Builders of food packing machines need a three-arm delta picking robot that hangs over a belt and moves light products into trays. They fit their own motors, brakes and controls, so they buy the mechanism bare. Besides turning the tool, the robot must power a mechanism inside it. Operators change flat format tools by hand, several times a shift. The hall is dry and wiped down; nothing may drip on food. Two people lift the robot into place.

We are a precision machining shop. At 100 robots a year we can't pay for moulds or casting patterns, and our milling machines hold nothing wider than 400 mm.

| Need | Target or limit |
|---|---|
| Payload | 3 kg; 450 N at the tool in an emergency stop |
| Working space | 700 mm across, 180 mm high |
| Pace | 100 picks a minute, 0.1 kg, 305 mm apart |
| Repeatability | ±0.5 mm |
| Tool turning | 7 N m, ±180°, 1,500°/s |
| Drive into the tool | 3 N m, endless, 1,500°/s |
| Air or vacuum | twelve 4 mm hoses, 6 bar |
| Mass, no motors | 35 kg |
| Room, no motors | 250 mm above the ceiling face; moving parts inside a 1,250 mm circle |
| Works cost | €9,000 |

| Must fit | Sizes, mm |
|---|---|
| Arm motors, 3,000 rpm | pilot 80, M6 on 100, shaft 19 |
| Tool motors, 3,000 rpm | pilot 50, M5 on 70, shaft 14; pilot 30, M4 on 46, shaft 8 |
| Cell frame, three corners at 120° | M12 at (100, −72.5), (150, −72.5), (250, −72.5), (100, 27.5), (150, 27.5); 10 dowels at (200, −72.5), (215, −72.5) |
| Tool face | ISO 9409-1-31.5-4-M5 |
| Format tools | 207 wide, edges 11 thick, chamfered 2 below; twelve 6 mm nipples at pitch 12; 4 mm drive slot |

# The design

**What the numbers ask for**

I size the working space at 800 mm across and 220 mm high, so that a belt set slightly off still lies inside it. At 100 picks a minute, one way takes 0.3 s. Over 305 mm that means a peak of 2 × 0.305/0.3 = 2.0 m/s and 4 × 0.305/0.3² = 13.6 m/s². With about 4 kg moving at the platform this is 54 N, before lifts and the arms' own inertia. Every kilogram at the platform costs pace, so all five motors stay on the ceiling.

**Getting two rotations down to a moving tool**

| Option | Sized at the brief's limits | Verdict |
|---|---|---|
| Motors on the platform | a small servo and gearbox weigh about half the payload, and their cables flex over food | no |
| Sliding keyed tube from the ceiling | 7 N m at 10 mm radius and friction 0.15 drags with 105 N | no |
| Ball spline between two cardan joints | rolls; rated 66 N m | chosen |
| Belt reduction, 10:1 | an 18-tooth, 3 mm pulley needs a 172 mm wheel | no |
| Two spur stages | 18:45 and 18:72 fit a case 102 mm wide | chosen |
| Rods on sprung ball cups | preload must exceed 528 N per rod | no |
| Rods on pinned clevises | push and pull without preload | chosen |
| Hoses inside the shaft | the bundle is 19 mm thick, the spline's bore 14 mm | no; outside, in a conduit |

The second drive runs inside the first: a 7.94 mm shaft in a drive shaft with a 9 mm bore, then a telescopic joint shaft inside the hollow spline. It turns without end, because nothing is wound round it.

**Reach of arms, rods and telescope**

Shoulders sit on a radius of 200 mm, wrists on 76. The arms are 332 mm from shoulder to elbow, the rods 795. The platform's pins work from 689 to 909 mm under the ceiling face. At the far, low rim the wrist is √(524² + 829²) = 981 mm from its shoulder, against 1,127 for arm and rod in line. The arm tubes run from 38° up to 71° down; their stops stand at 44° up and 86° down.

The cardan joints are 585 mm apart at the top centre and √(400² + 805²) = 899 at the low rim. The telescope allows 540 to 918. Its greatest lean is atan(400/585) = 34.4°.

**Shoulders meant to place within half a millimetre**

A bought planetary gearbox, 31:1, carries each arm on its output flange. One arcminute of backlash is 0.1 mm at the elbow. At 3,000 rpm the arm turns at 581°/s, or 3.4 m/s at the elbow. The 54 N above, square to one arm, are 18 N m, against 110 N m rated; weight and the arms' inertia still have to be added. The peak is 250 N m, so the builder must limit his motors and brakes to 8 N m: 8 × 31 = 248 N m.

Where arm and rod meet at 45°, that torque puts 248/(0.332 × sin 45°) = 1,056 N into a pair of rods, or 528 N each. Both rods hang on one swing shaft in two 6801 bearings; each eye turns on a 6 mm pin in dry bushes.

Polyurethane pads on the hub meet cushions in a stop plate, which also braces the bracket against the ceiling plate.

**Gears above food**

At 7 N m the last mesh carries 7/0.036 = 194 N. On 12 mm of face this bends the pinion's teeth with 194/(12 × 1 × 0.31) = 52 MPa. The flanks press with 190 × 2.5 × √(194 × 1.25/(12 × 18)) = 503 MPa, for which the wheel's hardness must be set. The case holds food-grade fluid grease behind two lip seals, with a gasket under its cover. All seats of each case half are bored in one set-up, since they set the gears' centre distances.

The tool drive takes a bought 10:1 gearbox. A clutch lets go at 3.5 N m; at full lean that is 3.5/cos 34.4° = 4.2 N m between the joints, which are rated 8.

**Air, hoses and the hand-changed tool**

One conduit hangs in a loop behind the plate, winds one and a half times round the telescope and ends above the platform. Wear rings ride where it passes the shoulders, and the bracket heels are rounded to 5 mm. A guard ring turns with the hoses where they cross to the tool.

The format tool slides between two flared rails. At 6 bar its twelve ports push with 12 × 28.3 × 0.6 = 204 N. Two toggle latches hold 500 N each.

**Materials and processes at 100 a year**

| Pieces | Material | Process, and what it asks |
|---|---|---|
| Base plate, 18 thick | 6061 | laser-cut, finished on a router: it is more than 400 mm wide whichever way it lies, too much for the mills |
| Brackets, stop plates, adapters, hubs, crosspieces, gear case, carrier | 6061 | milled; pockets open to the cutter, few set-ups |
| Platform, tool flange, head and foot fork, collar, bell, lantern | 6061 | mainly turned; mating registers in one chucking where they must be coaxial |
| Clevises, rod eyes, cardan rings | 7075 | turned or milled; small sections, high load |
| Gears and their shafts | 42CrMo4 | turned and hobbed; pinions hardened, seats ground |
| Swing shafts, tool spindle | stainless 303 | turned, milled |
| Rails | stainless 304, 1.9 | laser-cut and folded |
| Stop pads and cushions | TPU | milled from sheet, so no mould |
| Arm, rod and telescope tubes | carbon-epoxy | bought; bonded in jigs |

The cost aim rules out castings and special gearboxes. Gearboxes, ball spline, joint shaft, clutch, bearings and dress pack are bought.

**Building and servicing it**

The top drive is built on the bench and screwed to the plate through its spacer. Fork and telescope follow, then brackets, gearboxes and finished arms. The platform is pinned to the telescope, then the six rods go on, then carrier and conduit. A rod comes off with two pins. Once its rods are unpinned, an arm comes off with seven screws under a cap. Pads and cushions are renewed after a crash.

**Check against the brief**

| Target | Verdict |
|---|---|
| Payload 3 kg | to be tested; the arms hold it with an estimated 25 N m at most |
| 450 N in an emergency stop | to be tested; the latches hold 1,000 N against 450 + 204 |
| Working space | met with the stops as drawn: 800 × 220 mm, 19 mm short of the telescope's nearer buffer; to be checked again with the new stops |
| 100 picks a minute | to be tested; missed if each pick needs the tool's full torque, as the moves fill the 0.6 s |
| ±0.5 mm | to be tested, once the play of all joints is added up |
| Tool turning | met: ±180°, 3,000 × 6/10 = 1,800°/s; 7 N m is open until the wheel's hardness is set |
| Drive into the tool | met while the robot stands: 3 N m, endless, 1,800°/s; missed on the move; if the buyer needs it there, the joint shaft must slide on balls, probably in a wider spline |
| Twelve hoses | met: 4 mm, fittings rated 10 bar against 6 |
| 35 kg | estimated at 28 to 31 kg; to be weighed |
| Lifted into place by two people | missed: without the builder's brakes the arms swing freely |
| 250 mm above the ceiling face | met: 215 |
| 1,250 mm circle | met: 1,125 over the tool's corners at full reach, 1,100 over the elbows |
| Motor, frame, tool and format-tool faces | met: pilots 80, 50, 30 on circles 100, 70, 46; frame holes and ISO face as listed; rails 208 apart for 207. Their 11.1 mm for 11, the 4 mm tongue and the 6 mm port sockets still need tolerances |
| Hand change, no drips | to be tested |
| €9,000 | not costed, which must be done before release; stock gearboxes and the absence of moulds and patterns serve it |

These weak spots stay open. The first two need a change, the others a sum, a test or the buyer's answer:

- Without the builder's brakes the mechanism doesn't hold its pose. Three removable locks must tie the arms to the base plate while it is lifted, and whenever an arm has no motor clamped in its gearbox. They must adjust over one turn of the gearbox's input, 360/31 = 11.6° of the arm, or the clamp's screw can't be brought to its keyhole.
- Pad and cushion take an estimated 22 J, an arm at full speed holds 41 J. An unbraked crash overloads the gearbox. If it breaks, the brake no longer holds the arm, so pad and cushion must take all 41 J below the gearbox's 250 N m; their size has to be worked out, and may cost the arms some swing.
- No stop limits the telescope's lean, and the arms together could drive it into its buffers. The controller must keep them inside the working space. When single arms are jogged, speed and torque are cut and the arms kept within 70° of each other.
- The conduit limits axis 4 to ±180° and rubs on the shoulders. If a test shows dust over the food, the loop needs another path. Axis 4 may turn only inside the working space.
- Backlash in the last mesh can reach 0.14 mm, which is 0.22° at the tool, or 0.6 mm at the carrier's corners.
- The tool drive's joint shaft slides on an 8 mm hexagon, whose flats bear at 2.3 mm from their middle at most. At full lean the tool's 3 N m are 3/cos 34.4° = 3.6 N m between the joints, and at friction 0.15 the shaft drags with 0.15 × 3.6/0.0023 = 235 N. So the tool should take full torque only while the robot stands, and that time comes on top of the 2 × 0.3 = 0.6 s that a pick takes.

The model that follows has neither change yet, and both hold up its release. Next I must:

1. Draw what secures the arms for lifting, and try it under the robot's own weight.
2. Size the shoulder stops anew, then run an arm into them at full speed.
3. Ask the buyer if his controls can keep the limits on lean and axis 4; if not, both need stops. Ask too if his tools need the full 3 N m on the move or in every pick; if so, the joint shaft must change.

design.py (build123d, millimetres) builds the pieces and their assembly, and ends with product, the parts list, where each made piece names the folder of its shop programs. Its other words: bodies: what moves as one, the first standing still; joins: how the copies of a body hold; joints: a tree, each at 0 in the pose drawn; stops: copies that meet at the end of a range; loops: pins that close a linkage; couples: gears, screws, belts and cables; followers: pushed along until they touch; cables: drawn only; order: each copy with the way it comes from, and how far; show: about six seconds of the product at work; stands: false if it is held, hung or bolted down; mounted: what a wall, door or bench holds; carries: the load of its use; yearly: how many are made in a year; spec: the ratings, loads, sizes and flows of such a product; tools: tool points with their payload; tolerances: datums, sizes and fits that matter, by piece. Part 1 of 5:

FILE: design.py
"""Four-axis delta picking robot with a coaxial tool drive, sold as a bare mechanism, with a dress pack and a quick-change tool carrier."""

import math

from build123d import *


# ---------------------------------------------------------------- linkage
SHOULDER_R, SHOULDER_DROP = 200, 80
ARM, ELBOW_DROP = 331, 24  # along the tube, and under its axis
ARM_RAISED = 20
ARM_UP, ARM_DOWN = 24, 106  # to the stops: the elbow goes from 40 degrees up to 90 down
ROD, ROD_PAIR, WRIST_R = 795, 110, 76
UPPER_CARDAN, LOWER_CARDAN = -78, 26  # from the ceiling face, and from the platform
FRONT_TURN = 240  # top drive, forks and carrier face the third arm


def polar(radius, angle):
    return radius * math.cos(math.radians(angle)), radius * math.sin(math.radians(angle))


def swung(point, angle):
    return tuple(Vector(*point).rotate(Axis.Z, angle))[:2]


def circle_of(radius, count, start=0):
    return [polar(radius, start + 360 * k / count) for k in range(count)]


ELBOW = swung((ARM, -ELBOW_DROP), ARM_RAISED)
ROD_LEAN = math.degrees(math.asin((SHOULDER_R + ELBOW[0] - WRIST_R) / ROD))
PLATFORM_Z = ELBOW[1] - SHOULDER_DROP - polar(ROD, ROD_LEAN)[0]

# ---------------------------------------------------------------- standard sizes
PITCH = {3: 0.5, 4: 0.7, 5: 0.8, 6: 1, 8: 1.25}
CLEARANCE = {3: 3.4, 4: 4.5, 5: 5.5, 6: 6.6, 8: 9}
CAP_HEAD = {3: 5.5, 4: 7, 5: 8.5, 6: 10, 8: 13}  # ISO 4762
BUTTON_HEAD = {3: 5.7, 4: 7.6, 5: 9.5, 8: 14}  # ISO 7380
SUNK_HEAD = 2.24  # ISO 10642, in diameters
KEY_SIZE = {3: 2.5, 4: 3, 5: 4, 6: 5, 8: 6}
COUNTERBORE = {3: 6, 4: 8, 5: 9.5, 6: 11.1}
LEAD = 0.5  # lead-in chamfer
SLIP, GLUE, FLOAT, PRESS = 0.04, 0.3, 0.1, 0.01  # off a pilot, off a bonded spigot, end float, grip of an N7 seat
DOWEL, SMALL_DOWEL, DOWEL_SLIP = (6, 16), (5, 12), 0.02  # the piece that slips off them takes the oversize reamer
DIAMOND_LAND, DIAMOND_UNDER = 1, 0.01  # the second pin of each pair only clocks the piece
SWING_BEARING, MAIN_BEARING, LIGHT_BEARING = (12, 21, 5), (20, 47, 14), (15, 28, 7)  # 6801, 6204, 6902
INPUT_BEARING, TAIL_BEARING = (17, 30, 7), (8, 22, 7)  # 6903, 608
JOURNAL_GRIP, SEAT_ROOM = 0.005, 0.2  # each 608 and the 6902 is pressed home on a k5 journal, and slides in an H7 seat with this room behind it
OUTPUT_SEAL, INPUT_SEAL, PLUG_SEAL = (28, 47, 7), (17, 30, 7), (5.7, 10, 1)  # two lip seals DIN 3760, and a bonded seal M5
EYE_BUSH, CARDAN_BUSH = (6, 8, 4, 12), (8, 10, 7.5, 15)  # bore, outside, length, flange
BUSH_WALL = 1
KEY = (5, 20, 3, 2.3)  # DIN 6885: width, length, depth in shaft and in hub
SPRING_PIN = (3, 16, 0.6)  # ISO 8752: size, length, wall
LOCK_NUT = (32, 6, 4, 2)  # KM4, M20 x 1: outside, height, width and depth of its slots

# The tool runs in a sealed four-point thin-section bearing
TOOL_BEARING_D = 100  # bore
TOOL_BEARING_OD = 116  # outer diameter
TOOL_BEARING_B = 8  # width
TOOL_BEARING_PITCH = 108.0  # balls' circle
TOOL_BEARING_BALL = 4.0  # ball diameter, about
TOOL_BEARING_N = 49  # balls, about
TOOL_BEARING_LIP = 110.4  # outer ring's inner diameter
TOOL_BEARING_SEAL = (0.3, 0.8)  # how far it lies under the rings' faces, and its thickness
TOOL_BEARING = (TOOL_BEARING_D, TOOL_BEARING_OD, TOOL_BEARING_B)

# Circlips DIN 471 17 and 8: thickness, lugs' height, width opposite the gap, plier holes, lugs' width, groove, gap
INPUT_CLIP, SPINDLE_CLIP = (1, 3.8, 2.3, 1.7, 3.4, 16.2, 3.3), (0.8, 3.2, 1.5, 1.2, 2.4, 7.6, 1.8)

# Circlips DIN 472 30 and 47: thickness, lugs' height, width opposite the gap, plier holes, groove, gap
BORE_CLIP, MAIN_CLIP = (1.2, 4.8, 3, 2, 31.4, 5.5), (1.75, 6.4, 4.4, 2.5, 49.5, 9)

# ---------------------------------------------------------------- base plate
PLATE_T, PLATE_CORNER, PLATE_BORE = 18, 14, 42
POINT_TIP, POINT_BACK, POINT_STEP, POINT_NOTCH = 265, -89, -29, 203  # the arm's tube passes beside the step as its stop gives
WAIST_R, WAIST_START = 230, 140
BOLT_ROW, INNER_ROW = -72.5, 27.5
CEILING_HOLES = [(100, BOLT_ROW), (150, BOLT_ROW), (250, BOLT_ROW), (100, INNER_ROW), (150, INNER_ROW)]
CEILING_PINS = [(200, BOLT_ROW), (215, BOLT_ROW)]
CEILING_HOLE, CEILING_PIN = 13.5, 10  # M12 bolts and dowels of the cell's frame
HEAD_SINK = 7

# ---------------------------------------------------------------- shoulder: x outward, y up, z toward the motor
BRACKET_Z, BRACKET_T, BRACKET_R = 30, 18, SHOULDER_DROP - PLATE_T
BRACKET_MID = BRACKET_Z + BRACKET_T / 2
BRACKET_HEEL, BRACKET_TOE, HEEL_ROUND = (-102, -7), 55, 5  # the conduit slides over the heels as axis 4 turns
BRACKET_BOLTS, BRACKET_GRIP = (-90, -64), 30
BRACKET_DOWELS = (45, -77)  # a round and a diamond pin
STOP_T, STOP_REACH, STOP_FOOT = 20, 38, -50
CUSHION_FROM, CUSHION_T = 7, 8  # a polyurethane cushion in each face of the jaw
STOP_SCREWS = [(-77, 44), (-77, 6), (-42, 51)]
STOP_BOLTS = (-30, -60)  # up into the base plate: the stop plate is the bracket's gusset
STOP_LEDGE = (-28, 41)  # the foot runs out under the plate to here
GEARBOX_RATIO, LAST_STAGE = 31, 5
OUTPUT_Z, OUTPUT_D, OUTPUT_PILOT, OUTPUT_BOLTS_R = 28, 63, (31.5, 3), 25  # ISO 9409-1-50-7-M6
GEARBOX_PILOT, GEARBOX_FLANGE, GEARBOX_RING, GEARBOX_BODY = 86, 110, 90, 88
FLANGE_Z, RING_Z, BODY_Z, ADAPTER_Z, MOTOR_Z = BRACKET_Z + BRACKET_T, 58, 74, 122, 150
GEARBOX_SCREWS = [p for k, p in enumerate(circle_of(50, 24, 90)) if k]  # the top place is the bracket's own screw's
GEARBOX_SINK = 3.5
ANNULUS, JOURNAL, GEARBOX_BEARING_Z, GEARBOX_BEARING_T = 78, 60, (36, 48), 9
GEARBOX_SEAL = (83, 6)
ADAPTER_SQUARE, ADAPTER_CORNER, ADAPTER_BORE = 90, 10, 61
ARM_MOTOR = (80, 100, 19)  # IEC 72 servo face: pilot, bolt circle, shaft
PILOT_DEPTH, GEARBOX_SPIGOT = 4, 4
ADAPTER_SCREWS, ADAPTER_GRIP = circle_of(35.5, 4), 17  # into the gearbox's case, under the motor's pilot
ADAPTER_KEYHOLE = (14, -ADAPTER_SQUARE / 2, 14)  # a key reaches the clamp on the motor's shaft from below

# ---------------------------------------------------------------- upper arm: x along the tube
HUB_R, HUB_OUT, HUB_NOSE, HUB_CONE, HUB_FLARE = 33, 26.5, 50, 18, 44
HUB_POCKET, HUB_FLOOR = 61, 10
HUB_BOLTS = circle_of(OUTPUT_BOLTS_R, 8)[1:]
HUB_PIN, HUB_PIN_SHANK = (OUTPUT_BOLTS_R, 0), 4  # it only clocks the arm: the screws carry the torque
CAP_T, CAP_SCREWS = 1.52, [(38, 12), (38, -12)]
PAD_FROM, PAD_LENGTH, PAD_T, PAD_CORNER = 14, 24, 5, 4
PAD_SINK = 2  # a pocket takes the pad's shear
STOP_R = HUB_R + PAD_T
ARM_TUBE, ARM_TUBE_END = (56, 52), 311
ARM_SPIGOT, ARM_SPIGOT_BORE = 40, 46
ARM_SPIGOT_R = (ARM_TUBE[1] - GLUE) / 2
CROWN_R, CROWN_T, BARREL_R, BARREL_HALF = 29.5, 8, 12.5, 38
BARREL = (ARM - ARM_TUBE_END, -ELBOW_DROP)
SCALLOP = [(CROWN_R + 1, 0), (CROWN_R + 1, 4, -4), (54, 7)]  # a short neck blends into the crosspiece's back
CROSS_PROFILE = [(0, 0), (ARM_SPIGOT_BORE / 2, 0), (ARM_SPIGOT_BORE / 2, -ARM_SPIGOT), (ARM_SPIGOT_R, -ARM_SPIGOT, 1), (ARM_SPIGOT_R, 0), *SCALLOP,
                 (SCALLOP[-1][0], BARREL[0] + BARREL_R + 1), (0, BARREL[0] + BARREL_R + 1)]
RECESS_R, RECESS_SILL, RECESS_FLOOR, RECESS_CORNER = 23, -12, 3, 7
LOCK_SCREW_TURN, MARK, MARK_FLAT = 55, 3, 0.5
RECESS_NOTCH = (RECESS_R - 1.5, 7)
HUB_PROFILE = [(0, -HUB_R - 1), (HUB_FLARE, -HUB_R - 1), (HUB_FLARE, HUB_CONE), (ARM_TUBE[0] / 2 + 1, HUB_NOSE), (ARM_SPIGOT_R, HUB_NOSE),
               (ARM_SPIGOT_R, HUB_NOSE + ARM_SPIGOT, 1), (ARM_SPIGOT_BORE / 2, HUB_NOSE + ARM_SPIGOT), (ARM_SPIGOT_BORE / 2, HUB_NOSE - 5), (0, HUB_NOSE - 5)]

# ---------------------------------------------------------------- rod joints: z along the swing axis, y along the pin
PIN_Z, SWING_SEAT = ROD_PAIR / 2, 35
SWING_Z, SWING_BORE, SWING_WAY = SWING_SEAT - SWING_BEARING[2], SWING_BEARING[1] - PRESS, 18.5
SWING_WAIST, SWING_END, SWING_FLAT, SWING_FLAT_FROM, SWING_GRIP = 14.5, 39.2, 4.5, SWING_SEAT - 0.5, 12
CLEVIS_BOSS, CLEVIS_SOCKET, CLEVIS_RELIEF, CLEVIS_PLAY = 14.8, 4.5, 2.5, 0.02
CLEVIS_FOOT, CLEVIS_DISC, CLEVIS_WEB, CLEVIS_THROAT = SWING_SEAT - PIN_Z, BARREL_HALF + 0.5 - PIN_Z, -15, -11.5
CHEEK_R, CHEEK_OUT = 8, 11
EYE_R, EYE_T, EYE_NECK = 11, 9.5, 8
CHEEK_IN = EYE_T / 2 + BUSH_WALL + FLOAT
PIN_SHOULDER, PIN_THREAD, PIN_HEAD = 17, (5, 5), (10, 3)
ROD_TUBE, EYE_CONE, EYE_COLLAR, EYE_SPIGOT, EYE_BORE = (20, 18), (19, 26), 28, 22, 13
EYE_SPIGOT_R = (ROD_TUBE[1] - GLUE) / 2
CLEVIS_PROFILE = [(0, CLEVIS_FOOT), (CLEVIS_BOSS / 2, CLEVIS_FOOT), (CLEVIS_BOSS / 2, CLEVIS_DISC), (BARREL_R, CLEVIS_DISC), (BARREL_R, CHEEK_R + 0.5), (0, CHEEK_R + 0.5)]
SWING_PROFILE = [(0, -SWING_END), (SWING_BEARING[0] / 2, -SWING_END, LEAD), (SWING_BEARING[0] / 2, -SWING_Z), (SWING_WAIST / 2, -SWING_Z),
                 (SWING_WAIST / 2, SWING_Z), (SWING_BEARING[0] / 2, SWING_Z), (SWING_BEARING[0] / 2, SWING_END, LEAD), (0, SWING_END)]

# ---------------------------------------------------------------- platform: z from the plane of its pins
PLATFORM_R, PLATFORM_RING, PLATFORM_RIM, PLATFORM_DECK, PLATFORM_MOUTH, LOBE_ROOT = 97, 70, 12, 11, 55, 6.5
PLATFORM_DISH, PLATFORM_MARK = (72, 84), -6
RACE_TOP = -0.5
RACE_BOTTOM = RACE_TOP - TOOL_BEARING[2]
RETAINER_R, RETAINER_BOTTOM, RETAINER_SCREWS = 68, -13, circle_of(62.5, 6, 30)  # sunk in the platform
RETAINER_SEAT = RACE_BOTTOM + 2 * FLOAT
LABYRINTH = 0.5  # the gaps over and under the bearing's seals
ROTOR_BORE, ROTOR_LIP, ROTOR_TOP, ROTOR_BOTTOM, ROTOR_FILLET = 41, PLATFORM_MOUTH - LABYRINTH, 4, -6.5, 4
RACE_SPIGOT, RACE_STOP = (TOOL_BEARING[0] - SLIP) / 2, RACE_BOTTOM - FLOAT  # the flange seats on the rotor, and its shoulder only backs the bonded inner ring
ROTOR_SCREWS = circle_of(45.5, 6)
GUARD_BORE, GUARD_FOOT, GUARD_T, GUARD_ROUND = 52, 1.5, 2, 3  # the hose guard covers the platform's ring, and turns with the hoses
GUARD_Z = PLATFORM_DECK + 1
FLANGE_TOP, FLANGE_BOTTOM, TOOL_Z = ROTOR_BOTTOM, -16, -27  # its skirt keeps the hoses off the retainer
TOOL_FACE, TOOL_RECESS, TOOL_BOLTS, TOOL_PIN = 40, (20, 5), circle_of(15.75, 4, 45), (15.75, 0)  # ISO 9409-1-31.5-4-M5
TOOL_BORE, TOOL_NOSE, RECESS_Z = CARDAN_BUSH[1], (16, 4.9), TOOL_Z + TOOL_RECESS[1]
HOSE_WINDOW = (31, 16, 76)  # middle radius, width, degrees between its ends
PLATFORM_PROFILE = [(PLATFORM_MOUTH, RACE_TOP), (TOOL_BEARING[1] / 2, RACE_TOP), (TOOL_BEARING[1] / 2, RETAINER_SEAT, LEAD), (RETAINER_R, RETAINER_SEAT), (RETAINER_R, -BARREL_R, LEAD),
                    (PLATFORM_R, -BARREL_R, -PLATFORM_RIM), (PLATFORM_R, BARREL_R, -PLATFORM_RIM), (PLATFORM_DISH[1], BARREL_R), (PLATFORM_DISH[0], PLATFORM_DECK), (PLATFORM_MOUTH, PLATFORM_DECK, 1)]
GUARD_PROFILE = [(GUARD_BORE, GUARD_FOOT, LEAD), (ROTOR_LIP, GUARD_FOOT), (ROTOR_LIP, GUARD_Z), (PLATFORM_RING, GUARD_Z), (PLATFORM_RING, GUARD_Z + GUARD_T, -1.5),
                 (GUARD_BORE, GUARD_Z + GUARD_T, -GUARD_ROUND)]
RETAINER_PROFILE = [(PLATFORM_MOUTH + LABYRINTH, RETAINER_BOTTOM), (RETAINER_R - FLOAT, RETAINER_BOTTOM), (RETAINER_R - FLOAT, RACE_BOTTOM, LEAD), (PLATFORM_MOUTH + LABYRINTH, RACE_BOTTOM)]
FLANGE_PROFILE = [(TOOL_BORE / 2, RECESS_Z, LEAD), (TOOL_RECESS[0] / 2, RECESS_Z), (TOOL_RECESS[0] / 2, TOOL_Z, LEAD), (TOOL_FACE / 2, TOOL_Z, LEAD), (TOOL_FACE / 2, FLANGE_BOTTOM),
                  (RETAINER_R, FLANGE_BOTTOM, -1.5), (RETAINER_R, RETAINER_BOTTOM - LABYRINTH), (ROTOR_LIP, RETAINER_BOTTOM - LABYRINTH), (ROTOR_LIP, RACE_STOP),
                  (RACE_SPIGOT, RACE_STOP), (RACE_SPIGOT, FLANGE_TOP, LEAD), (TOOL_NOSE[0] / 2, FLANGE_TOP), (TOOL_NOSE[0] / 2, TOOL_NOSE[1], LEAD),
                  (TOOL_BORE / 2, TOOL_NOSE[1], LEAD)]

# ---------------------------------------------------------------- cardan joints and telescope: z from a joint's centre
RING_X, RING_Y, RING_T, RING_BORE, RING_CORNER = 24, 32, 16, 28, (15, 23)
RING_FLARE = 5.5  # room for the tool drive to lean
EAR_IN, LUG_IN = RING_X + BUSH_WALL + FLOAT, RING_Y + BUSH_WALL + FLOAT
EAR_R, EAR_ROOT, LUG_OUT, FORK_R, FORK_THROAT = 10, 16, 44, 27, 39
EAR_OUT, FORK_FLARE = 32, (41, 47)  # both inner forks widen toward their ears
FINE_PITCH = 1  # of M17 and M20
CARDAN_PIN, CARDAN_PILOT = 13, 5  # its shoulder's length, and how far that enters the ring
BRIDGE_Z, BRIDGE_T, BRIDGE_ROUND, BRIDGE_BOSS, BRIDGE_FILLET, FORK_HUB = 40, 16, 8, 36, 7, 30
HEAD_END, HEAD_SLIT = 59, (2, 18)  # the slit's width, and where it ends beyond the axis
PINCH_Y, PINCH_Z, PINCH_SEAT, PINCH_BOLT = -11.5, 47, 9, (5, 25)  # the bolt passes through a notch in the spline
SPLINE, SPLINE_STUB = (20, 14, 478), (17, 8)  # outside, bore, length; M17 x 1 and its length
SPLINE_BALL, SPLINE_GROOVES = 3.2, [polar(10.6, turn) for turn in (20, 160, 200, 340)]
NUT, NUT_FLANGE, NUT_SCREWS, NUT_SINK = (35, 50), (58, 9), circle_of(22.5, 4, 45), 5.4
SHUT_BUFFER, OPEN_BUFFER = (22, 54, 6), (22, 34, 16)  # bore, outside, length
SLIDE_SHUT = 5
COLLAR_TOP = UPPER_CARDAN - HEAD_END - SLIDE_SHUT - SHUT_BUFFER[2] - NUT_FLANGE[1]  # the seat of the nut's flange
COLLAR_R, COLLAR_RIM, COLLAR_CONE, COLLAR_END, COLLAR_BLEND = 37, 27, (51, 75), 88, 25
COLLAR_SOCKET = NUT[1] - NUT_FLANGE[1]
COLLAR_MOUTH, COLLAR_RELIEF = 3, 24  # room for the head's flare; the guide piston's skirt may rise to this depth
COLLAR_VOIDS, COLLAR_VOID = circle_of(23.5, 4, 15) + circle_of(23.5, 4, -15), (9, 20)
TELESCOPE_TUBE, FOOT_SOCKET, FOOT_END, FOOT_WAY = (48, 44), 43, 79, 19
TUBE_TOP = COLLAR_TOP - COLLAR_SOCKET
TUBE_LENGTH = round(TUBE_TOP - PLATFORM_Z - LOWER_CARDAN - FOOT_SOCKET)
DISC_D, DISC_T, DISC_VENT, DISC_VENTS = 42.5, SPLINE_STUB[1], 5, circle_of(14.5, 6)
DISC_SKIRT = (37.5, 29)  # bore and top: it passes over the buffer, and keeps the guide ring in the tube when the telescope is shut
GUIDE_RING, GUIDE_GROOVE = (39.6, 43.6, 4), (23, 27.2)  # bore, outside, width; its groove's walls
STEADY, STEADY_FLANGE = (12.1, 15), (15.5, 3.5)  # the joint shaft's steady bush: bore, length in the spline; its flange
DISC_BOSS, DISC_LIP = 21, (13, 1.5)  # holds that flange: bore and thickness
SPLINE_END = UPPER_CARDAN - FORK_THROAT - SPLINE[2]
SLIDE_OPEN = TUBE_TOP - OPEN_BUFFER[2] - SPLINE_END - DISC_T
TUBE_SEAT = (TELESCOPE_TUBE[0] + GLUE) / 2
FORK_PROFILE = [(0, -EAR_R - 0.5), (EAR_OUT, -EAR_R - 0.5), (EAR_OUT, FORK_FLARE[0]), (FORK_R, FORK_FLARE[1])]
HEAD_PROFILE = [*FORK_PROFILE, (FORK_R, HEAD_END, LEAD), (0, HEAD_END)]
FOOT_SEAT = TUBE_TOP - TUBE_LENGTH - PLATFORM_Z - LOWER_CARDAN
FOOT_PROFILE = [*FORK_PROFILE, (FORK_R, FOOT_END, 1), (TUBE_SEAT, FOOT_END, LEAD), (TUBE_SEAT, FOOT_SEAT),
                (TELESCOPE_TUBE[1] / 2 + 2 * FLOAT, FOOT_SEAT), (TELESCOPE_TUBE[1] / 2 + 2 * FLOAT, FOOT_WAY), (0, FOOT_WAY)]
COLLAR_PROFILE = [((NUT[0] + SLIP) / 2, -COLLAR_RELIEF), (TELESCOPE_TUBE[1] / 2, -COLLAR_RELIEF), (TELESCOPE_TUBE[1] / 2, -COLLAR_SOCKET, LEAD),
                  (TUBE_SEAT, -COLLAR_SOCKET), (TUBE_SEAT, -COLLAR_END, LEAD), (FORK_R, -COLLAR_END, 1), (FORK_R, -COLLAR_CONE[1], -COLLAR_BLEND),
                  (COLLAR_R, -COLLAR_CONE[0], -COLLAR_BLEND), (COLLAR_R, COLLAR_RIM, 1), (NUT_FLANGE[0] / 2 + FLOAT, COLLAR_RIM, COLLAR_MOUTH), (NUT_FLANGE[0] / 2 + FLOAT, 0), ((NUT[0] + SLIP) / 2, 0, LEAD)]
DISC_FLOOR, DISC_BOTTOM = -STEADY_FLANGE[1], -STEADY_FLANGE[1] - DISC_LIP[1]
DISC_PROFILE = [(DISC_LIP[0] / 2, DISC_BOTTOM), (DISC_BOSS / 2, DISC_BOTTOM, LEAD), (DISC_BOSS / 2, 0), (DISC_D / 2, 0, 1), (DISC_D / 2, DISC_SKIRT[1], LEAD),
                (DISC_SKIRT[0] / 2, DISC_SKIRT[1], 1), (DISC_SKIRT[0] / 2, DISC_T), (DISC_LIP[0] / 2, DISC_T)]
STEADY_PROFILE = [(STEADY[0] / 2, DISC_FLOOR + FLOAT, LEAD), (STEADY_FLANGE[0] / 2, DISC_FLOOR + FLOAT), (STEADY_FLANGE[0] / 2, 0), ((SPLINE[1] - SLIP) / 2, 0),
                  ((SPLINE[1] - SLIP) / 2, STEADY[1], 0.3), (STEADY[0] / 2, STEADY[1])]
ROTOR_PROFILE = [(LUG_IN - 1, ROTOR_BOTTOM), (RACE_SPIGOT, ROTOR_BOTTOM, LEAD), (RACE_SPIGOT, RACE_TOP), (ROTOR_LIP, RACE_TOP), (ROTOR_LIP, GUARD_FOOT),
                 (GUARD_BORE - FLOAT / 2, GUARD_FOOT), (GUARD_BORE - FLOAT / 2, ROTOR_TOP, LEAD),
                 (LUG_OUT + 2, ROTOR_TOP), (LUG_OUT + 2, LOWER_CARDAN + EAR_R + 0.5), (LUG_IN - 1, LOWER_CARDAN + EAR_R + 0.5)]

# ---------------------------------------------------------------- top drive: x toward the third arm, z from the ceiling face
# The rear motor turns axis 4 through two spur stages and a hollow shaft; the upper one turns the tool drive inside it
SPACER_R, SPACER_T, SPACER_BORE, SPACER_PILOT, UNIT_SCREWS = 41.5, 8, 18, 3, circle_of(29, 4, 45)
NECK_R, FLOOR_Z, SPLIT_Z, CEILING_Z, ROOF_Z, DECK_Z = 36, 30, 40, 82, 92, 96
MAIN_Z = SPACER_T + 2
MAIN_TOP = MAIN_Z + MAIN_BEARING[2]
MAIN_GROOVE = (MAIN_TOP - FLOAT, MAIN_TOP + MAIN_CLIP[0])  # its circlip holds the bearing, and the output seal stands on it
CASE_FRONT, CASE_HALF, CASE_ROOM, CASE_RIB, RIB_FILLET = 38, 48, 39, 51, 3.5
FRONT_RIB, REAR_RIB, SIDE_RIB, DECK_R = (30, CASE_FRONT), (-72, -60), (50, 62, 70), 31
CASE_WALL = (CASE_HALF + CASE_ROOM) / 2
MODULE, PRESSURE_ANGLE, BACKLASH, WHEEL_GRIP = 1, 20, 0.04, 0.04  # off each tooth, and a pressed wheel's interference
PINION_TEETH, LAY_TEETH, DRIVE_TEETH = 18, 45, 72  # 10:1, in food-grade fluid grease
LAY_X = -MODULE * (PINION_TEETH + DRIVE_TEETH) / 2
REAR_X = LAY_X - MODULE * (PINION_TEETH + LAY_TEETH) / 2
PINION_R, LAY_R, DRIVE_R = (MODULE * (teeth + 2) / 2 for teeth in (PINION_TEETH, LAY_TEETH, DRIVE_TEETH))
LAY_PINION, INPUT_PINION, LAY_WHEEL, DRIVE_WHEEL = (45, 60), (59, 69), (60, 68), (46, 58)  # their faces
DRIVE_HUB, DRIVE_VOID, DRIVE_VOIDS = (32, 68), 13, circle_of(24.5, 8)
LAY_SEAT, TAIL_SHOULDER, TAIL_RELIEF = 12, 11, (18, 1)
CASE_SCREWS = [(x, side * CASE_WALL) for x in (18, -30, REAR_X) for side in (1, -1)] + [(REAR_X - CASE_WALL, 0)]
CASE_DOWELS = [(0, CASE_WALL), (-50, -CASE_WALL)]
COVER_T, COVER_CORNER, COVER_SINK, COVER_GROOVE, COVER_GROOVES = 7, 4, 4, (4, 2), (-16, -8, 0, 8, 16)
COVER_Z, COVER_SCALLOP = (FLOOR_Z + ROOF_Z) / 2, (13, 16, 5)  # half width at the edge, depth to the point, its radius
COVER_SCREWS = [(y, z) for z in (-26, 26) for y in (-45, 0, 45)]
GASKET_T, GASKET_FITTED = 1, 0.8  # under the cover
COVER_PLUG, ROOF_PLUGS, PLUG_SEAT = (-25, -12), [(-42, 36), (18, -36)], 11
BELL_R, BELL_NECK, BELL_STEP, BELL_BORE, BELL_TOP, BELL_WALL, BELL_PILOT = 36.5, 34, 104, 23, 151, 6, 2
BELL_SCREWS = circle_of(28.5, 4, 45)
SERVO_BODY, SERVO_PILOT, SERVO_BOLTS, SERVO_SHAFT = 42, 26, circle_of(17, 4, 45), 10
SERVO_SEAM, SERVO_GROOVE, SERVO_FLANGE, SERVO_TOP, SERVO_RATIO = 4, (22, 26), 50, 64, 10
TOP_MOTOR, TOP_SQUARE = (30, 46, 8), 44  # 40 mm servo face: pilot, bolt circle, shaft
REAR_MOTOR, REAR_SQUARE, REAR_CORNER = (50, 70, 14), 60, 6  # 60 mm servo face
LANTERN_R, LANTERN_TOP, LANTERN_FOOT, LANTERN_PILOT, LANTERN_SPIGOT, REAR_TOP = 27, 119, 84, 18, 2, 138
LANTERN_PLAY, INPUT_SEAL_Z = 0.02, 109.5  # off its pilot; the seal's shoulder, above the breather
LANTERN_SCREWS, LANTERN_SEAT, LANTERN_LIP, FLANGE_BORE = circle_of(22.5, 4, 45), 88, 13.2, 37
BREATHER_Z, BREATHER_SEAT, BREATHER_THREAD = 106, (9, 0.5), 5
CLAMP_X, CLAMP_Z, CLAMP_ACCESS = -12.5, 128, 8
MOTOR_CLAMP, MOTOR_CLAMP_SEAT, CLAMP_SLIT = (36, 12), 3.5, 1  # a collar squeezes the slit input shaft onto the motor's
INPUT_TOP, INPUT_SOCKET, INPUT_SLIT, INPUT_NECK, INPUT_SHOULDER = CLAMP_Z + MOTOR_CLAMP[1] / 2, 27, 18, 14, 84
FORK_Z = UPPER_CARDAN + BRIDGE_Z
SHAFT_END, SHAFT_TOP, SHAFT_BORE, SHAFT_COLLAR, SHAFT_SHOULDER = FORK_Z - LOCK_NUT[1] - 1, CEILING_Z + LIGHT_BEARING[2], 9, OUTPUT_SEAL[0], 18.5
SEAL_NOSE = (25.3, 4)  # leads the seal's lip onto the collar: diameter and length
SHAFT_RELIEF = (18.5, (FORK_Z - 0.5, FORK_Z + 1.5))  # behind its M20 x 1
FORK_SEAT, FORK_KEY_Z, WHEEL_KEY_Z = MAIN_BEARING[0] - SLIP, -6, 57
SHAFT_R, LIGHT_LIP, INPUT_R = MAIN_BEARING[0] / 2, 12.2, INPUT_BEARING[0] / 2
LIGHT_R, TAIL_R = (LIGHT_BEARING[0] + JOURNAL_GRIP) / 2, (TAIL_BEARING[0] + JOURNAL_GRIP) / 2
LANTERN_CLIP, TAIL_Z = LANTERN_SEAT + INPUT_BEARING[2], SPLIT_Z - TAIL_BEARING[2]
LANTERN_GROOVE = (LANTERN_SEAT - BORE_CLIP[0] - FLOAT, LANTERN_SEAT)
SPACER_PROFILE = [(SPACER_BORE, -SPACER_PILOT), ((PLATE_BORE - SLIP) / 2, -SPACER_PILOT, LEAD), ((PLATE_BORE - SLIP) / 2, 0), (SPACER_R, 0), (SPACER_R, SPACER_T, LEAD),
                  ((MAIN_BEARING[1] - SLIP) / 2, SPACER_T), ((MAIN_BEARING[1] - SLIP) / 2, MAIN_Z - FLOAT, LEAD), (SPACER_BORE, MAIN_Z - FLOAT)]
BELL_PROFILE = [(BELL_BORE, ROOF_Z, LEAD), (BELL_NECK, ROOF_Z), (BELL_NECK, BELL_STEP), (BELL_R, BELL_STEP, LEAD), (BELL_R, BELL_TOP, LEAD),
                (SERVO_PILOT / 2, BELL_TOP, LEAD), (SERVO_PILOT / 2, BELL_TOP - BELL_WALL), (BELL_BORE, BELL_TOP - BELL_WALL)]
LANTERN_PROFILE = [(INPUT_BEARING[1] / 2, LANTERN_FOOT, LEAD), (LANTERN_PILOT - LANTERN_PLAY / 2, LANTERN_FOOT, LEAD), (LANTERN_PILOT - LANTERN_PLAY / 2, DECK_Z), (LANTERN_R, DECK_Z, LEAD), (LANTERN_R, LANTERN_TOP, LEAD),
                   ((FLANGE_BORE - SLIP) / 2, LANTERN_TOP), ((FLANGE_BORE - SLIP) / 2, LANTERN_TOP + LANTERN_SPIGOT, LEAD), (INPUT_SEAL[1] / 2, LANTERN_TOP + LANTERN_SPIGOT, 1),
                   (INPUT_SEAL[1] / 2, INPUT_SEAL_Z), (LANTERN_LIP, INPUT_SEAL_Z), (LANTERN_LIP, LANTERN_CLIP), (INPUT_BEARING[1] / 2, LANTERN_CLIP)]
PINION_FOOT = [(0, TAIL_Z), (TAIL_R, TAIL_Z, LEAD), (TAIL_R, SPLIT_Z), (TAIL_SHOULDER / 2, SPLIT_Z)]
INPUT_PROFILE = [*PINION_FOOT, (TAIL_SHOULDER / 2, INPUT_PINION[0]), (PINION_R, INPUT_PINION[0], LEAD), (PINION_R, LANTERN_SEAT), (INPUT_R, LANTERN_SEAT), (INPUT_R, INPUT_TOP, LEAD),
                 (REAR_MOTOR[2] / 2, INPUT_TOP, LEAD), (REAR_MOTOR[2] / 2, INPUT_TOP - INPUT_SOCKET), (0, INPUT_TOP - INPUT_SOCKET)]
LAY_PROFILE = [*PINION_FOOT, (TAIL_SHOULDER / 2, LAY_PINION[0]), (PINION_R, LAY_PINION[0], LEAD), (PINION_R, LAY_PINION[1]), ((LAY_SEAT + WHEEL_GRIP) / 2, LAY_PINION[1]),
               ((LAY_SEAT + WHEEL_GRIP) / 2, LAY_WHEEL[1] + 1), (TAIL_SHOULDER / 2, LAY_WHEEL[1] + 3), (TAIL_SHOULDER / 2, CEILING_Z), (TAIL_R, CEILING_Z), (TAIL_R, SHAFT_TOP, LEAD), (0, SHAFT_TOP)]
LAY_WHEEL_PROFILE = [(LAY_SEAT / 2, LAY_WHEEL[0], LEAD), (LAY_R, LAY_WHEEL[0], LEAD), (LAY_R, LAY_WHEEL[1], LEAD), (LAY_SEAT / 2, LAY_WHEEL[1])]
DRIVE_WHEEL_PROFILE = [(SHAFT_R, DRIVE_WHEEL[0], LEAD), (DRIVE_R, DRIVE_WHEEL[0], LEAD), (DRIVE_R, DRIVE_WHEEL[1], LEAD), (DRIVE_HUB[0] / 2, DRIVE_WHEEL[1]), (DRIVE_HUB[0] / 2, DRIVE_HUB[1], LEAD),
                       (SHAFT_R, DRIVE_HUB[1])]
SHAFT_PROFILE = [(CARDAN_BUSH[1] / 2, SHAFT_END, LEAD), (SHAFT_R, SHAFT_END, 1), (SHAFT_R, MAIN_TOP), (SEAL_NOSE[0] / 2, MAIN_TOP),
                 (SHAFT_COLLAR / 2, MAIN_TOP + SEAL_NOSE[1]), (SHAFT_COLLAR / 2, DRIVE_WHEEL[0]), (SHAFT_R + WHEEL_GRIP / 2, DRIVE_WHEEL[0]), (SHAFT_R + WHEEL_GRIP / 2, DRIVE_HUB[1] + 1),
                 (SHAFT_SHOULDER / 2, DRIVE_HUB[1] + 4), (SHAFT_SHOULDER / 2, CEILING_Z), (LIGHT_R, CEILING_Z), (LIGHT_R, SHAFT_TOP, LEAD), (SHAFT_BORE / 2, SHAFT_TOP),
                 (SHAFT_BORE / 2, SHAFT_END + CARDAN_BUSH[2]), (CARDAN_BUSH[1] / 2, SHAFT_END + CARDAN_BUSH[2])]

# ---------------------------------------------------------------- tool drive: a thin shaft inside axis 4 works a format tool's own mechanism
THIN_SHAFT, THIN_TOP = 7.94, 124  # drawn bar
# It is rated 3 N m. A clutch lets go at 3.5 N m if the tool jams, which is 4.2 N m between the joints at the greatest lean
CLUTCH, CLUTCH_HUB, CLUTCH_JOURNAL = (35, 44), (30, 12), (16, 27)  # diameter and length of the whole, of each clamp hub and of the journal
CLUTCH_Z, CLUTCH_X, CLUTCH_SEAT = 96, 10, 3.5
YOKE_D, YOKE_END, YOKE_THROAT, YOKE_SOCKET, YOKE_EAR, YOKE_PIN_Z = 16, 20, 9, 10, 3.8, 15  # DIN 808, 8 x 16; z from the joint's centre
BLOCK, BLOCK_PIN = 9, 4
JOINT_SHAFT, JOINT_ROOT, JOINT_HEX, JOINT_TUBE = 515, 13, 8, 12  # where each half's profile ends and begins
SPINDLE_TOP, TONGUE = LOWER_CARDAN - YOKE_SOCKET - FLOAT, (4, 6)  # the tongue enters a slot of the format tool
SPINDLE_CLIP_Z = RECESS_Z - BUSH_WALL - FLOAT - SPINDLE_CLIP[0]

# ---------------------------------------------------------------- tool carrier: z from its top
CARRIER_FRONT, CARRIER_BACK, CARRIER_HALF, CARRIER_T, CARRIER_PILOT = 97, -113, 104, 12, 2.5
POCKET_X, POCKET_Y, POCKET_DEPTH, POCKET_RIB, POCKET_HUB, POCKET_CORNER = 72, 88, 9.5, 8, 34, 5
BACK_POCKET = (-92, 24, 84)  # middle, width, length
PORTS = [12 * (k - 5.5) for k in range(12)]
PORT_Z, PORT_SOCKET, PORT_LEAD, PORT_BORE, FITTING_X, FITTING_THREAD = -7, (6, 5.5), (1, 30), 2.5, 87, 3
FITTING_D, FITTING_HEX, FITTING_AXIS, FITTING_REACH, HOSE = 9.5, (8, 2.5), 7.5, 12, 4
GUIDE_Y, GUIDE_DEPTH = 81, 8
RAIL_T, RAIL_HEIGHT, RAIL_LIP, RAIL_BEND, RAIL_CORNER = 1.9, 25, 9, 2, 5
RAIL_RELIEF, RAIL_FLARE, RAIL_NOSE, FLARE = 100, 103, 16, 15  # where the fold ends and the nose bends, its length and angle
RAIL_SCREWS, RAIL_SCREW_Z = [74 - 35.5 * k for k in range(6)], -6
SPINDLE_END, SPINDLE_WAY = TOOL_Z - CARRIER_T - TONGUE[1], 9
# The latches hold 1000 N: the ports push with 200 N at 6 bar, and the payload with 450 N in an emergency stop
LATCH_X, LATCH_Y, LATCH_SCREWS = 85, 93.5, (-17, -24)  # the lever's pivot, and the screws from there
LATCH_T, LATCH_BASE, LATCH_LEDGE, LATCH_RIVET, LATCH_WINDOW = 1, (-28, 10), 2, 3, 6.5
LEVER_Z, LEVER_R, LEVER_W, LEVER_TAIL, LEVER_OPEN = 6.2, 4.8, 13, -38, 130
BAIL_X, BAIL_Z, BAIL_END, BAIL_W, BAIL_WIRE = -6, 4.6, 22, 20, 2.5  # its pull passes under the pivot: past dead centre
LATCH_GRIP = (10, 1)  # length, wall

# ---------------------------------------------------------------- dress pack
CONDUIT, BUNDLE = 28.5, 20  # NW 23
COLLAR_BANDS, FOOT_BAND = (-150, -180), -558
LINER, BAND, BAND_EAR, BAND_GAP = (2.5, 20), (1.5, 12), (19, 14, 3), 2
BAND_BOSS = {COLLAR_R: 10, FORK_R: 8}
HOLDER_R, HOLDER_W, HOLDER_STAND, END_STAND, HOLDER_STUD = 21, 18, 25, 22, (6, 5)
HOLDER_TILT, END_TILT, SLEEVE = 30, 25, (25, 11)
HOSE_FAN, HOSE_STAGGER, HOSE_BEND = 8, 3, 12
HOSE_ROWS = [(HOSE_WINDOW[0] + HOSE_STAGGER * (-1) ** n, HOSE_FAN * (n - (len(PORTS) - 1) / 2)) for n in range(len(PORTS))]  # radius and angle in the grommet
GROMMET_T = 4
WEAR_RING = (44, 20, 6)  # outside, width, edge radius
EAR_CAP = (2 * EAR_R, 2, 0.3, 0.08)  # diameter, thickness, gap to the ear, interference of its stem
FRAME_CLAMP, FRAME_CLAMP_SIZE = (-94, 80, 68), (50, 44, 20)
FREE_LOOP = [((-164, 91, 66), (-0.95, 0.25, -0.05)), ((-242, 97, 46), (-0.8, -0.2, -0.55)), ((-280, 58, -11), (-0.15, -0.6, -0.8)), ((-283, 28, -86), (-0.05, 0.05, -1)),
             ((-285, 67, -155), (0.1, 0.85, -0.5)), ((-260, 140, -152), (0.5, 0.7, 0.55)), ((-214, 155, -91), (0.6, -0.3, 0.75)), ((-177, 123, -55), (0.65, -0.7, 0.35)),
             ((-126, 83, -50), (0.8, -0.55, -0.15)), ((-80, 46, -79), (0.4, -0.6, -0.7))]  # the conduit from that clamp to the collar
WEAR_SPOTS = [FREE_LOOP[k] for k in (4, 7, 8)]  # at its belly, where it has climbed back up, and where it passes the shoulders

ON_FLOOR = (Align.CENTER, Align.CENTER, Align.MIN)
HANGING = (Align.CENTER, Align.CENTER, Align.MAX)
CUT = Mode.SUBTRACT
BOTH_ENDS, BOTH_HALVES = [Location(), Rot(0, 180, 0)], [Location(), Rot(0, 0, 180)]


# ================================================================ shared features
def half_section(points):
    """Half of a turned piece's section, from (radius, z); a third number is a chamfer, or a radius if negative."""
    with BuildSketch(Plane.XZ) as section:
        with BuildLine():
            Polyline(*[p[:2] for p in points], close=True)
        make_face()
        for r, z, edge in [p for p in points if len(p) == 3]:
            corner = section.vertices().sort_by_distance((r, z, 0))[0]
            chamfer(corner, edge) if edge > 0 else fillet(corner, -edge)
    return section.sketch


def turned(points):
    with BuildPart() as body:
        revolve(half_section(points), Axis.Z)
    return body.part


def sleeve(bore, outside, bottom, top):
    return turned([(bore / 2, bottom), (outside / 2, bottom), (outside / 2, top), (bore / 2, top)])


def thread_depth(size, engaged):
    return math.ceil(2 * (engaged + 1.5 * PITCH.get(size, FINE_PITCH))) / 2


def tapped(size, engaged):
    """A blind tapped hole, down from z = 0, for a screw that enters so far."""
    thread, pitch = thread_depth(size, engaged), PITCH.get(size, FINE_PITCH)
    core, floor = (size - pitch) / 2, thread + 2 * pitch
    return turned([(0, -floor), (core, -floor), (core, -thread), (size / 2, -thread), (size / 2, 0), (0, 0)])


def reamed(size, depth):
    """A blind dowel hole with its lead-in."""
    core = size / 2 - 0.1
    return turned([(0, -depth - 1.5), (core, -depth - 1.5), (core, -depth - 0.5), (size / 2, -depth - 0.5), (size / 2, -0.3), (size / 2 + 0.3, 0), (0, 0)])


def seat(size, depth):
    """A flat-bottomed bore with its lead-in."""
    return turned([(0, -depth), (size / 2, -depth), (size / 2, -LEAD), (size / 2 + LEAD, 0), (0, 0)])


def plain(size, depth):
    return sleeve(0, size, -depth, 0)


def drilled(size, depth):
    """A blind hole that ends in the drill's cone."""
    return turned([(0, -depth - size / 2 / math.tan(math.radians(59))), (size / 2, -depth), (size / 2, 0), (0, 0)])


def counterbored(size, sink, depth):
    wide, hole = COUNTERBORE[size] / 2, CLEARANCE[size] / 2
    return turned([(0, -depth), (hole, -depth), (hole, -sink), (wide, -sink), (wide, 0), (0, 0)])


def countersunk(size, depth):
    wide, hole = SUNK_HEAD * size / 2, CLEARANCE[size] / 2
    return turned([(0, -depth), (hole, -depth), (hole, hole - wide), (wide, 0), (0, 0)])


def facing(point, way):
    """A place whose z points out of the work along way."""
    return Plane(origin=point, z_dir=way).location


def above(z, points=((0, 0),)):
    return [Pos(x, y, z) for x, y in points]


def below(z, points=((0, 0),)):
    return [Pos(x, y, z) * Rot(180, 0, 0) for x, y in points]


def bore_at(places, hole):
    """Takes a hole out of the piece that is being built, at each place."""
    with Locations(*places):
        add(hole, mode=CUT)


def tangent(point, centre, radius, side):
    """Where a line from the point touches the circle."""
    dx, dy = point[0] - centre[0], point[1] - centre[1]
    x, y = polar(radius, math.degrees(math.atan2(dy, dx) + side * math.acos(radius / math.hypot(dx, dy))))
    return centre[0] + x, centre[1] + y


def round_points(points):
    return [swung(p, 120 * k) for k in range(3) for p in points]


def corners_at(sketch, points):
    return [sketch.vertices().sort_by_distance((x, y, 0))[0] for x, y in points]

# ================================================================ standard parts
def shank(size, length, top=0):
    tip = min(0.12 * size, 0.6)
    return [(0, -length), (size / 2, -length, tip), (size / 2, top)]


def socket_screw(profile, key, top, depth):
    with BuildPart() as screw:
        revolve(half_section(profile), Axis.Z)
        with BuildSketch(Plane.XY.offset(top)):
            RegularPolygon(key / 2, 6, major_radius=False)
        extrude(amount=-depth, mode=CUT)
    return screw.part


def make_cap_screw(size, length):
    head = CAP_HEAD[size] / 2
    return socket_screw([*shank(size, length), (head, 0), (head, size, size / 10), (0, size)], KEY_SIZE[size], size, 0.55 * size)


def make_button_screw(size, length):
    head, high = BUTTON_HEAD[size] / 2, 0.55 * size
    return socket_screw([*shank(size, length), (head, 0), (head, 0.15 * high), (0.8 * head, 0.65 * high), (0.45 * head, high), (0, high)], 0.62 * size, high, 0.6 * high)


def make_sunk_screw(size, length):
    head = SUNK_HEAD * size / 2
    return socket_screw([*shank(size, length, size / 2 - head), (head, 0), (0, 0)], 0.62 * size, 0, 0.44 * size)


def make_set_screw(size, length):
    return socket_screw([*shank(size, length), (0, 0)], size / 2, 0, 0.4 * length)


def make_clevis_pin():
    size, length = PIN_THREAD
    body, head, top = EYE_BUSH[0] / 2 - SLIP / 2, PIN_HEAD[0] / 2, PIN_SHOULDER + PIN_HEAD[1]
    return socket_screw([*shank(size, length), (body, 0), (body, PIN_SHOULDER), (head, PIN_SHOULDER), (head, top, LEAD), (0, top)], 3, top, 2)


def make_dowel(size, length):
    return turned([(0, 0), (size / 2, 0, size / 10), (size / 2, length, size / 10), (0, length)])


def make_diamond_pin(size, length):
    """Its upper half bears on two lands only; x points to the round pin or pilot that it pairs with."""
    radius, land = size / 2, DIAMOND_LAND / 2
    with BuildPart() as pin:
        add(make_dowel(size + PRESS, length))
        with BuildSketch(Plane.XY.offset(length / 2 - LEAD)):
            Circle(size)
            Polygon((2 * radius / 3, 0), (land, radius), (-land, radius), (-2 * radius / 3, 0), (-land, -radius), (land, -radius), align=None, mode=CUT)
        extrude(amount=length, mode=CUT)
        add(sleeve(size - DIAMOND_UNDER, 2 * size, length / 2 - LEAD, length), mode=CUT)
    return pin.part


def make_hub_pin():
    """A diamond pin with a thinner shank: its head stops on the hub's face, at z = 0."""
    radius, long = (HUB_PIN_SHANK + PRESS) / 2, DOWEL[1] / 2
    with BuildPart() as pin:
        with Locations((0, 0, -long)):
            add(make_diamond_pin(*DOWEL))
        split(bisect_by=Plane.XY)
        add(turned([(0, -long), (radius, -long, LEAD), (radius, 0), (0, 0)]))
    return pin.part


def ball_row(bore, outside, width, play=0):
    with BuildPart() as row:
        with Locations((0, 0, width / 2)):
            Torus((bore + outside) / 4, 0.14 * (outside - bore) + play)
    return row.part


def make_inner_ring(bore, outside, width):
    race = bore / 2 + 0.16 * (outside - bore)
    with BuildPart() as ring:
        add(turned([(bore / 2, 0, 0.3), (race, 0), (race, width), (bore / 2, width, 0.3)]))
        add(ball_row(bore, outside, width, SLIP), mode=CUT)
    return ring.part


def make_outer_ring(bore, outside, width):
    shield, race = bore / 2 + 0.16 * (outside - bore) + 0.05, outside / 2 - 0.16 * (outside - bore)
    with BuildPart() as ring:
        add(turned([(shield, 0.3), (race, 0.3), (race, 0), (outside / 2, 0, 0.3), (outside / 2, width, 0.3), (race, width), (race, width - 0.3), (shield, width - 0.3)]))
        add(ball_row(bore, outside, width))
    return ring.part


def make_flanged_bush(bore, outside, length, flange):
    low = BUSH_WALL - length
    return turned([(bore / 2, low), (outside / 2, low, 0.3), (outside / 2, 0), (flange / 2, 0), (flange / 2, BUSH_WALL), (bore / 2, BUSH_WALL, LEAD)])


def make_key(width, length, *depths):
    with BuildPart() as key:
        with BuildSketch():
            SlotOverall(length, width)
        extrude(amount=width)
    return key.part


def make_cardan_pin():
    size, length = PIN_THREAD
    body = CARDAN_BUSH[0] / 2 - SLIP / 4
    return socket_screw([*shank(size, length), (body, 0, 0.3), (body, CARDAN_PIN, LEAD), (0, CARDAN_PIN)], KEY_SIZE[size], CARDAN_PIN, 4)


def make_spring_pin():
    size, length, wall = SPRING_PIN
    with BuildPart() as pin:
        add(turned([(size / 2 - wall, -length / 2), (size / 2, -length / 2, wall / 2), (size / 2, length / 2, wall / 2), (size / 2 - wall, length / 2)]))
        Box(size, 0.6 * wall, length, align=(Align.MIN, Align.CENTER, Align.CENTER), mode=CUT)
    return pin.part


def make_lock_nut():
    outside, high, wide, deep = LOCK_NUT
    with BuildPart() as nut:
        add(turned([(SHAFT_R, 0), (outside / 2, 0, LEAD), (outside / 2, high, 2), (SHAFT_R, high)]))
        with PolarLocations(outside / 2, 4):
            Box(2 * deep, wide, high, align=ON_FLOOR, mode=CUT)
    return nut.part


def tool_bearing_helper(bore, outer, lip):  # a ring with the balls' groove; lip is the diameter next to the balls at the top
    with BuildPart() as ring:
        with BuildSketch(Plane.XZ):
            with Locations(((bore + outer) / 4, TOOL_BEARING_B / 2)):
                Rectangle((outer - bore) / 2, TOOL_BEARING_B)
            chamfer(vertices(), TOOL_BEARING_B * 0.04)
            with Locations((TOOL_BEARING_PITCH / 2, TOOL_BEARING_B / 2)):
                Circle(TOOL_BEARING_BALL * 0.52, mode=Mode.SUBTRACT)
                Rectangle(lip - TOOL_BEARING_PITCH, TOOL_BEARING_B / 2, align=(Align.CENTER, Align.MIN), mode=Mode.SUBTRACT)
        revolve(axis=Axis.Z)
    return ring.part


def make_tool_bearing_outer_ring():
    return tool_bearing_helper(TOOL_BEARING_PITCH + TOOL_BEARING_BALL * 0.6, TOOL_BEARING_OD, TOOL_BEARING_LIP)


def make_tool_bearing_inner_ring():
    return tool_bearing_helper(TOOL_BEARING_D, TOOL_BEARING_PITCH - TOOL_BEARING_BALL * 0.6, TOOL_BEARING_PITCH + TOOL_BEARING_BALL * 0.6)


def make_tool_bearing_balls():
    with BuildPart() as balls:
        with BuildSketch(Plane.XZ):  # the cage, open towards the bottom
            with Locations((TOOL_BEARING_PITCH / 2, TOOL_BEARING_B / 2 + TOOL_BEARING_BALL * 0.2)):
                Rectangle(TOOL_BEARING_BALL * 0.35, TOOL_BEARING_BALL * 0.8)
        revolve(axis=Axis.Z)
        with Locations((0, 0, TOOL_BEARING_B / 2)):
            with PolarLocations(TOOL_BEARING_PITCH / 2, TOOL_BEARING_N):
                Sphere(TOOL_BEARING_BALL / 2)
    return balls.part


def make_tool_bearing_seal():
    return sleeve(2 * TOOL_BEARING_PITCH - TOOL_BEARING_LIP + FLOAT, TOOL_BEARING_LIP, 0, TOOL_BEARING_SEAL[1])


def make_shaft_clip_ring(thick, lug, back, hole, wide, groove, gap):
    inner = groove / 2  # it sits on the groove's floor
    across = gap / 2 + wide / 2  # from the middle to a plier hole
    with BuildPart() as ring:
        with BuildSketch() as flat:
            with Locations((0, 0.2 * back)):
                Circle(inner + 0.8 * back)  # off centre: the ring thins towards its lugs
            with Locations((-across, -0.6 * inner), (across, -0.6 * inner)):
                Rectangle(wide, inner + lug, align=(Align.CENTER, Align.MAX))
            Circle(inner + lug, mode=Mode.INTERSECT)
            Circle(inner, mode=Mode.SUBTRACT)
            Rectangle(gap, inner + 2 * lug, align=(Align.CENTER, Align.MAX), mode=Mode.SUBTRACT)
            fillet(flat.vertices(), 0.15 * back)
            down = math.sqrt((inner + lug - hole) ** 2 - across**2)
            with Locations((-across, -down), (across, -down)):
                Circle(hole / 2, mode=Mode.SUBTRACT)  # for the pliers
        extrude(amount=thick)
    return ring.part


def make_bore_clip_ring(thick, lug, back, hole, groove, gap):
    outer = groove / 2  # it presses on the groove's floor
    reach, across = outer - lug + hole, gap / 2 + hole  # a plier hole from the middle of the ring, and of the gap
    turn = math.asin(across / reach)
    with BuildPart() as ring:
        with BuildSketch() as flat:
            Circle(outer + back)
            with Locations((0, -0.2 * back)):
                Circle(outer - 0.8 * back, mode=Mode.SUBTRACT)  # off centre: the ring thins towards its lugs
            with Locations(Location((0, 0, 0), (0, 0, math.degrees(turn)))):
                with Locations((-gap / 4, -outer)):
                    Rectangle(2 * hole + gap / 2, 2 * lug)
            mirror(about=Plane.YZ)
            Circle(outer, mode=Mode.INTERSECT)
            Rectangle(gap, 2 * outer, align=(Align.CENTER, Align.MAX), mode=Mode.SUBTRACT)
            fillet(flat.vertices(), 0.2 * back)
            with Locations(*[(side * across, -reach * math.cos(turn)) for side in (-1, 1)]):
                Circle(hole / 2, mode=Mode.SUBTRACT)  # for the pliers
        extrude(amount=thick)
    return ring.part


def make_shaft_seal(shaft, outside, width):
    """Its air side lies on z = 0, and its sprung lip faces the grease."""
    radius, room = shaft / 2, (outside - shaft) / 2
    ring = [(0.93, 0), (1, 0.1), (1, 0.9), (0.93, 1), (0.76, 1), (0.72, 0.95), (0.72, 0.28)]
    lip = [(0.3, 0.28), (0.25, 0.42), (0.3, 0.56), (0.3, 0.76), (0.36, 0.8), (0.36, 0.88), (0.3, 0.95), (0.23, 0.95), (0, 0.72), (0.2, 0.28), (0.22, 0)]
    with BuildPart() as seal:
        with BuildSketch(Plane.XZ):
            with BuildLine():
                Polyline(*[(radius + a * room, b * width) for a, b in ring], *[(radius + a * width, b * width) for a, b in lip], close=True)
            make_face()
            with Locations((radius + 0.34 * width, 0.66 * width)):
                Circle(0.07 * width)  # the garter spring
        revolve(axis=Axis.Z)
    return seal.part


# ================================================================ base and shoulders
PLATE_BOLTS = round_points([(SHOULDER_R + x, -BRACKET_MID) for x in BRACKET_BOLTS] + [(SHOULDER_R + x, 0) for x in STOP_BOLTS])
PLATE_DOWELS = round_points([(SHOULDER_R + x, -BRACKET_MID) for x in BRACKET_DOWELS])
PLATE_SCREWS = round_points([(SHOULDER_R, -BRACKET_MID)])


def make_base_plate():
    centre = swung((WAIST_START, POINT_BACK - WAIST_R), 120)
    shoulder = (POINT_NOTCH, centre[1] - math.sqrt(WAIST_R**2 - (centre[0] - POINT_NOTCH) ** 2))
    point = [(WAIST_START, POINT_BACK), (POINT_TIP, POINT_BACK), (POINT_TIP, POINT_STEP), (POINT_NOTCH, POINT_STEP), shoulder]
    with BuildPart() as plate:
        with BuildSketch() as outline:
            with BuildLine():
                for turn in (0, 120, 240):
                    Polyline(*[swung(p, turn) for p in point])
                    RadiusArc(swung(shoulder, turn), swung(point[0], turn + 120), WAIST_R)
            make_face()
            fillet(corners_at(outline, round_points(point[1:])), PLATE_CORNER)
        extrude(amount=PLATE_T, dir=(0, 0, -1))
        bore_at(above(0), seat(PLATE_BORE, PLATE_T))
        bore_at(above(0, round_points(CEILING_HOLES)), plain(CEILING_HOLE, PLATE_T))
        bore_at(above(0, round_points(CEILING_PINS)), plain(CEILING_PIN, PLATE_T))
        bore_at(above(0, PLATE_SCREWS) + below(-PLATE_T, [swung(p, FRONT_TURN) for p in UNIT_SCREWS]), counterbored(6, HEAD_SINK, PLATE_T))
        bore_at(below(-PLATE_T, PLATE_BOLTS), tapped(6, 10))
        bore_at(below(-PLATE_T, PLATE_DOWELS), reamed(DOWEL[0] + DOWEL_SLIP, DOWEL[1] / 2))
    return plate.part


def bracket_edge(positions, y=BRACKET_R, way=1):
    return [Pos(x, y, BRACKET_T / 2) * Rot(-90 * way, 0, 0) for x in positions]


def make_bracket():
    toe = (BRACKET_TOE, BRACKET_R)
    front, under = tangent(toe, (0, 0), BRACKET_R, -1), tangent(BRACKET_HEEL, (0, 0), BRACKET_R, 1)
    with BuildPart() as bracket:
        with BuildSketch():
            with BuildLine():
                Polyline(front, toe, (BRACKET_HEEL[0], BRACKET_R), BRACKET_HEEL, under)
                ThreePointArc(under, polar(BRACKET_R, -45), front)
            make_face()
        extrude(amount=BRACKET_T, dir=(0, 0, 1))
        fillet(bracket.edges().group_by(Axis.Z)[-1].sort_by(Axis.X)[0], HEEL_ROUND)
        bore_at(above(BRACKET_T), seat(GEARBOX_PILOT, BRACKET_T))
        bore_at(above(BRACKET_T, GEARBOX_SCREWS), tapped(3, 5.5))
        bore_at(below(0, STOP_SCREWS), tapped(6, 10))
        bore_at(bracket_edge([0]), tapped(6, 9))
        bore_at(bracket_edge(BRACKET_DOWELS), reamed(DOWEL[0], DOWEL[1] / 2))
        bore_at(bracket_edge(BRACKET_BOLTS, -BRACKET_R, -1), counterbored(6, 2 * BRACKET_R - BRACKET_GRIP, 2 * BRACKET_R))
    return bracket.part


JAW_UP, JAW_DOWN = ARM_RAISED + ARM_UP, ARM_RAISED - ARM_DOWN
CUSHION_SEATS = [Rot(0, 0, JAW_UP), Rot(0, 0, JAW_DOWN) * Rot(180, 0, 0)]
JAW_TIP = swung((STOP_REACH, -STOP_R - CUSHION_T), JAW_DOWN)
HEEL_EDGES = [(BRACKET_HEEL[0], BRACKET_R), BRACKET_HEEL, (STOP_FOOT + 2, JAW_TIP[1])]
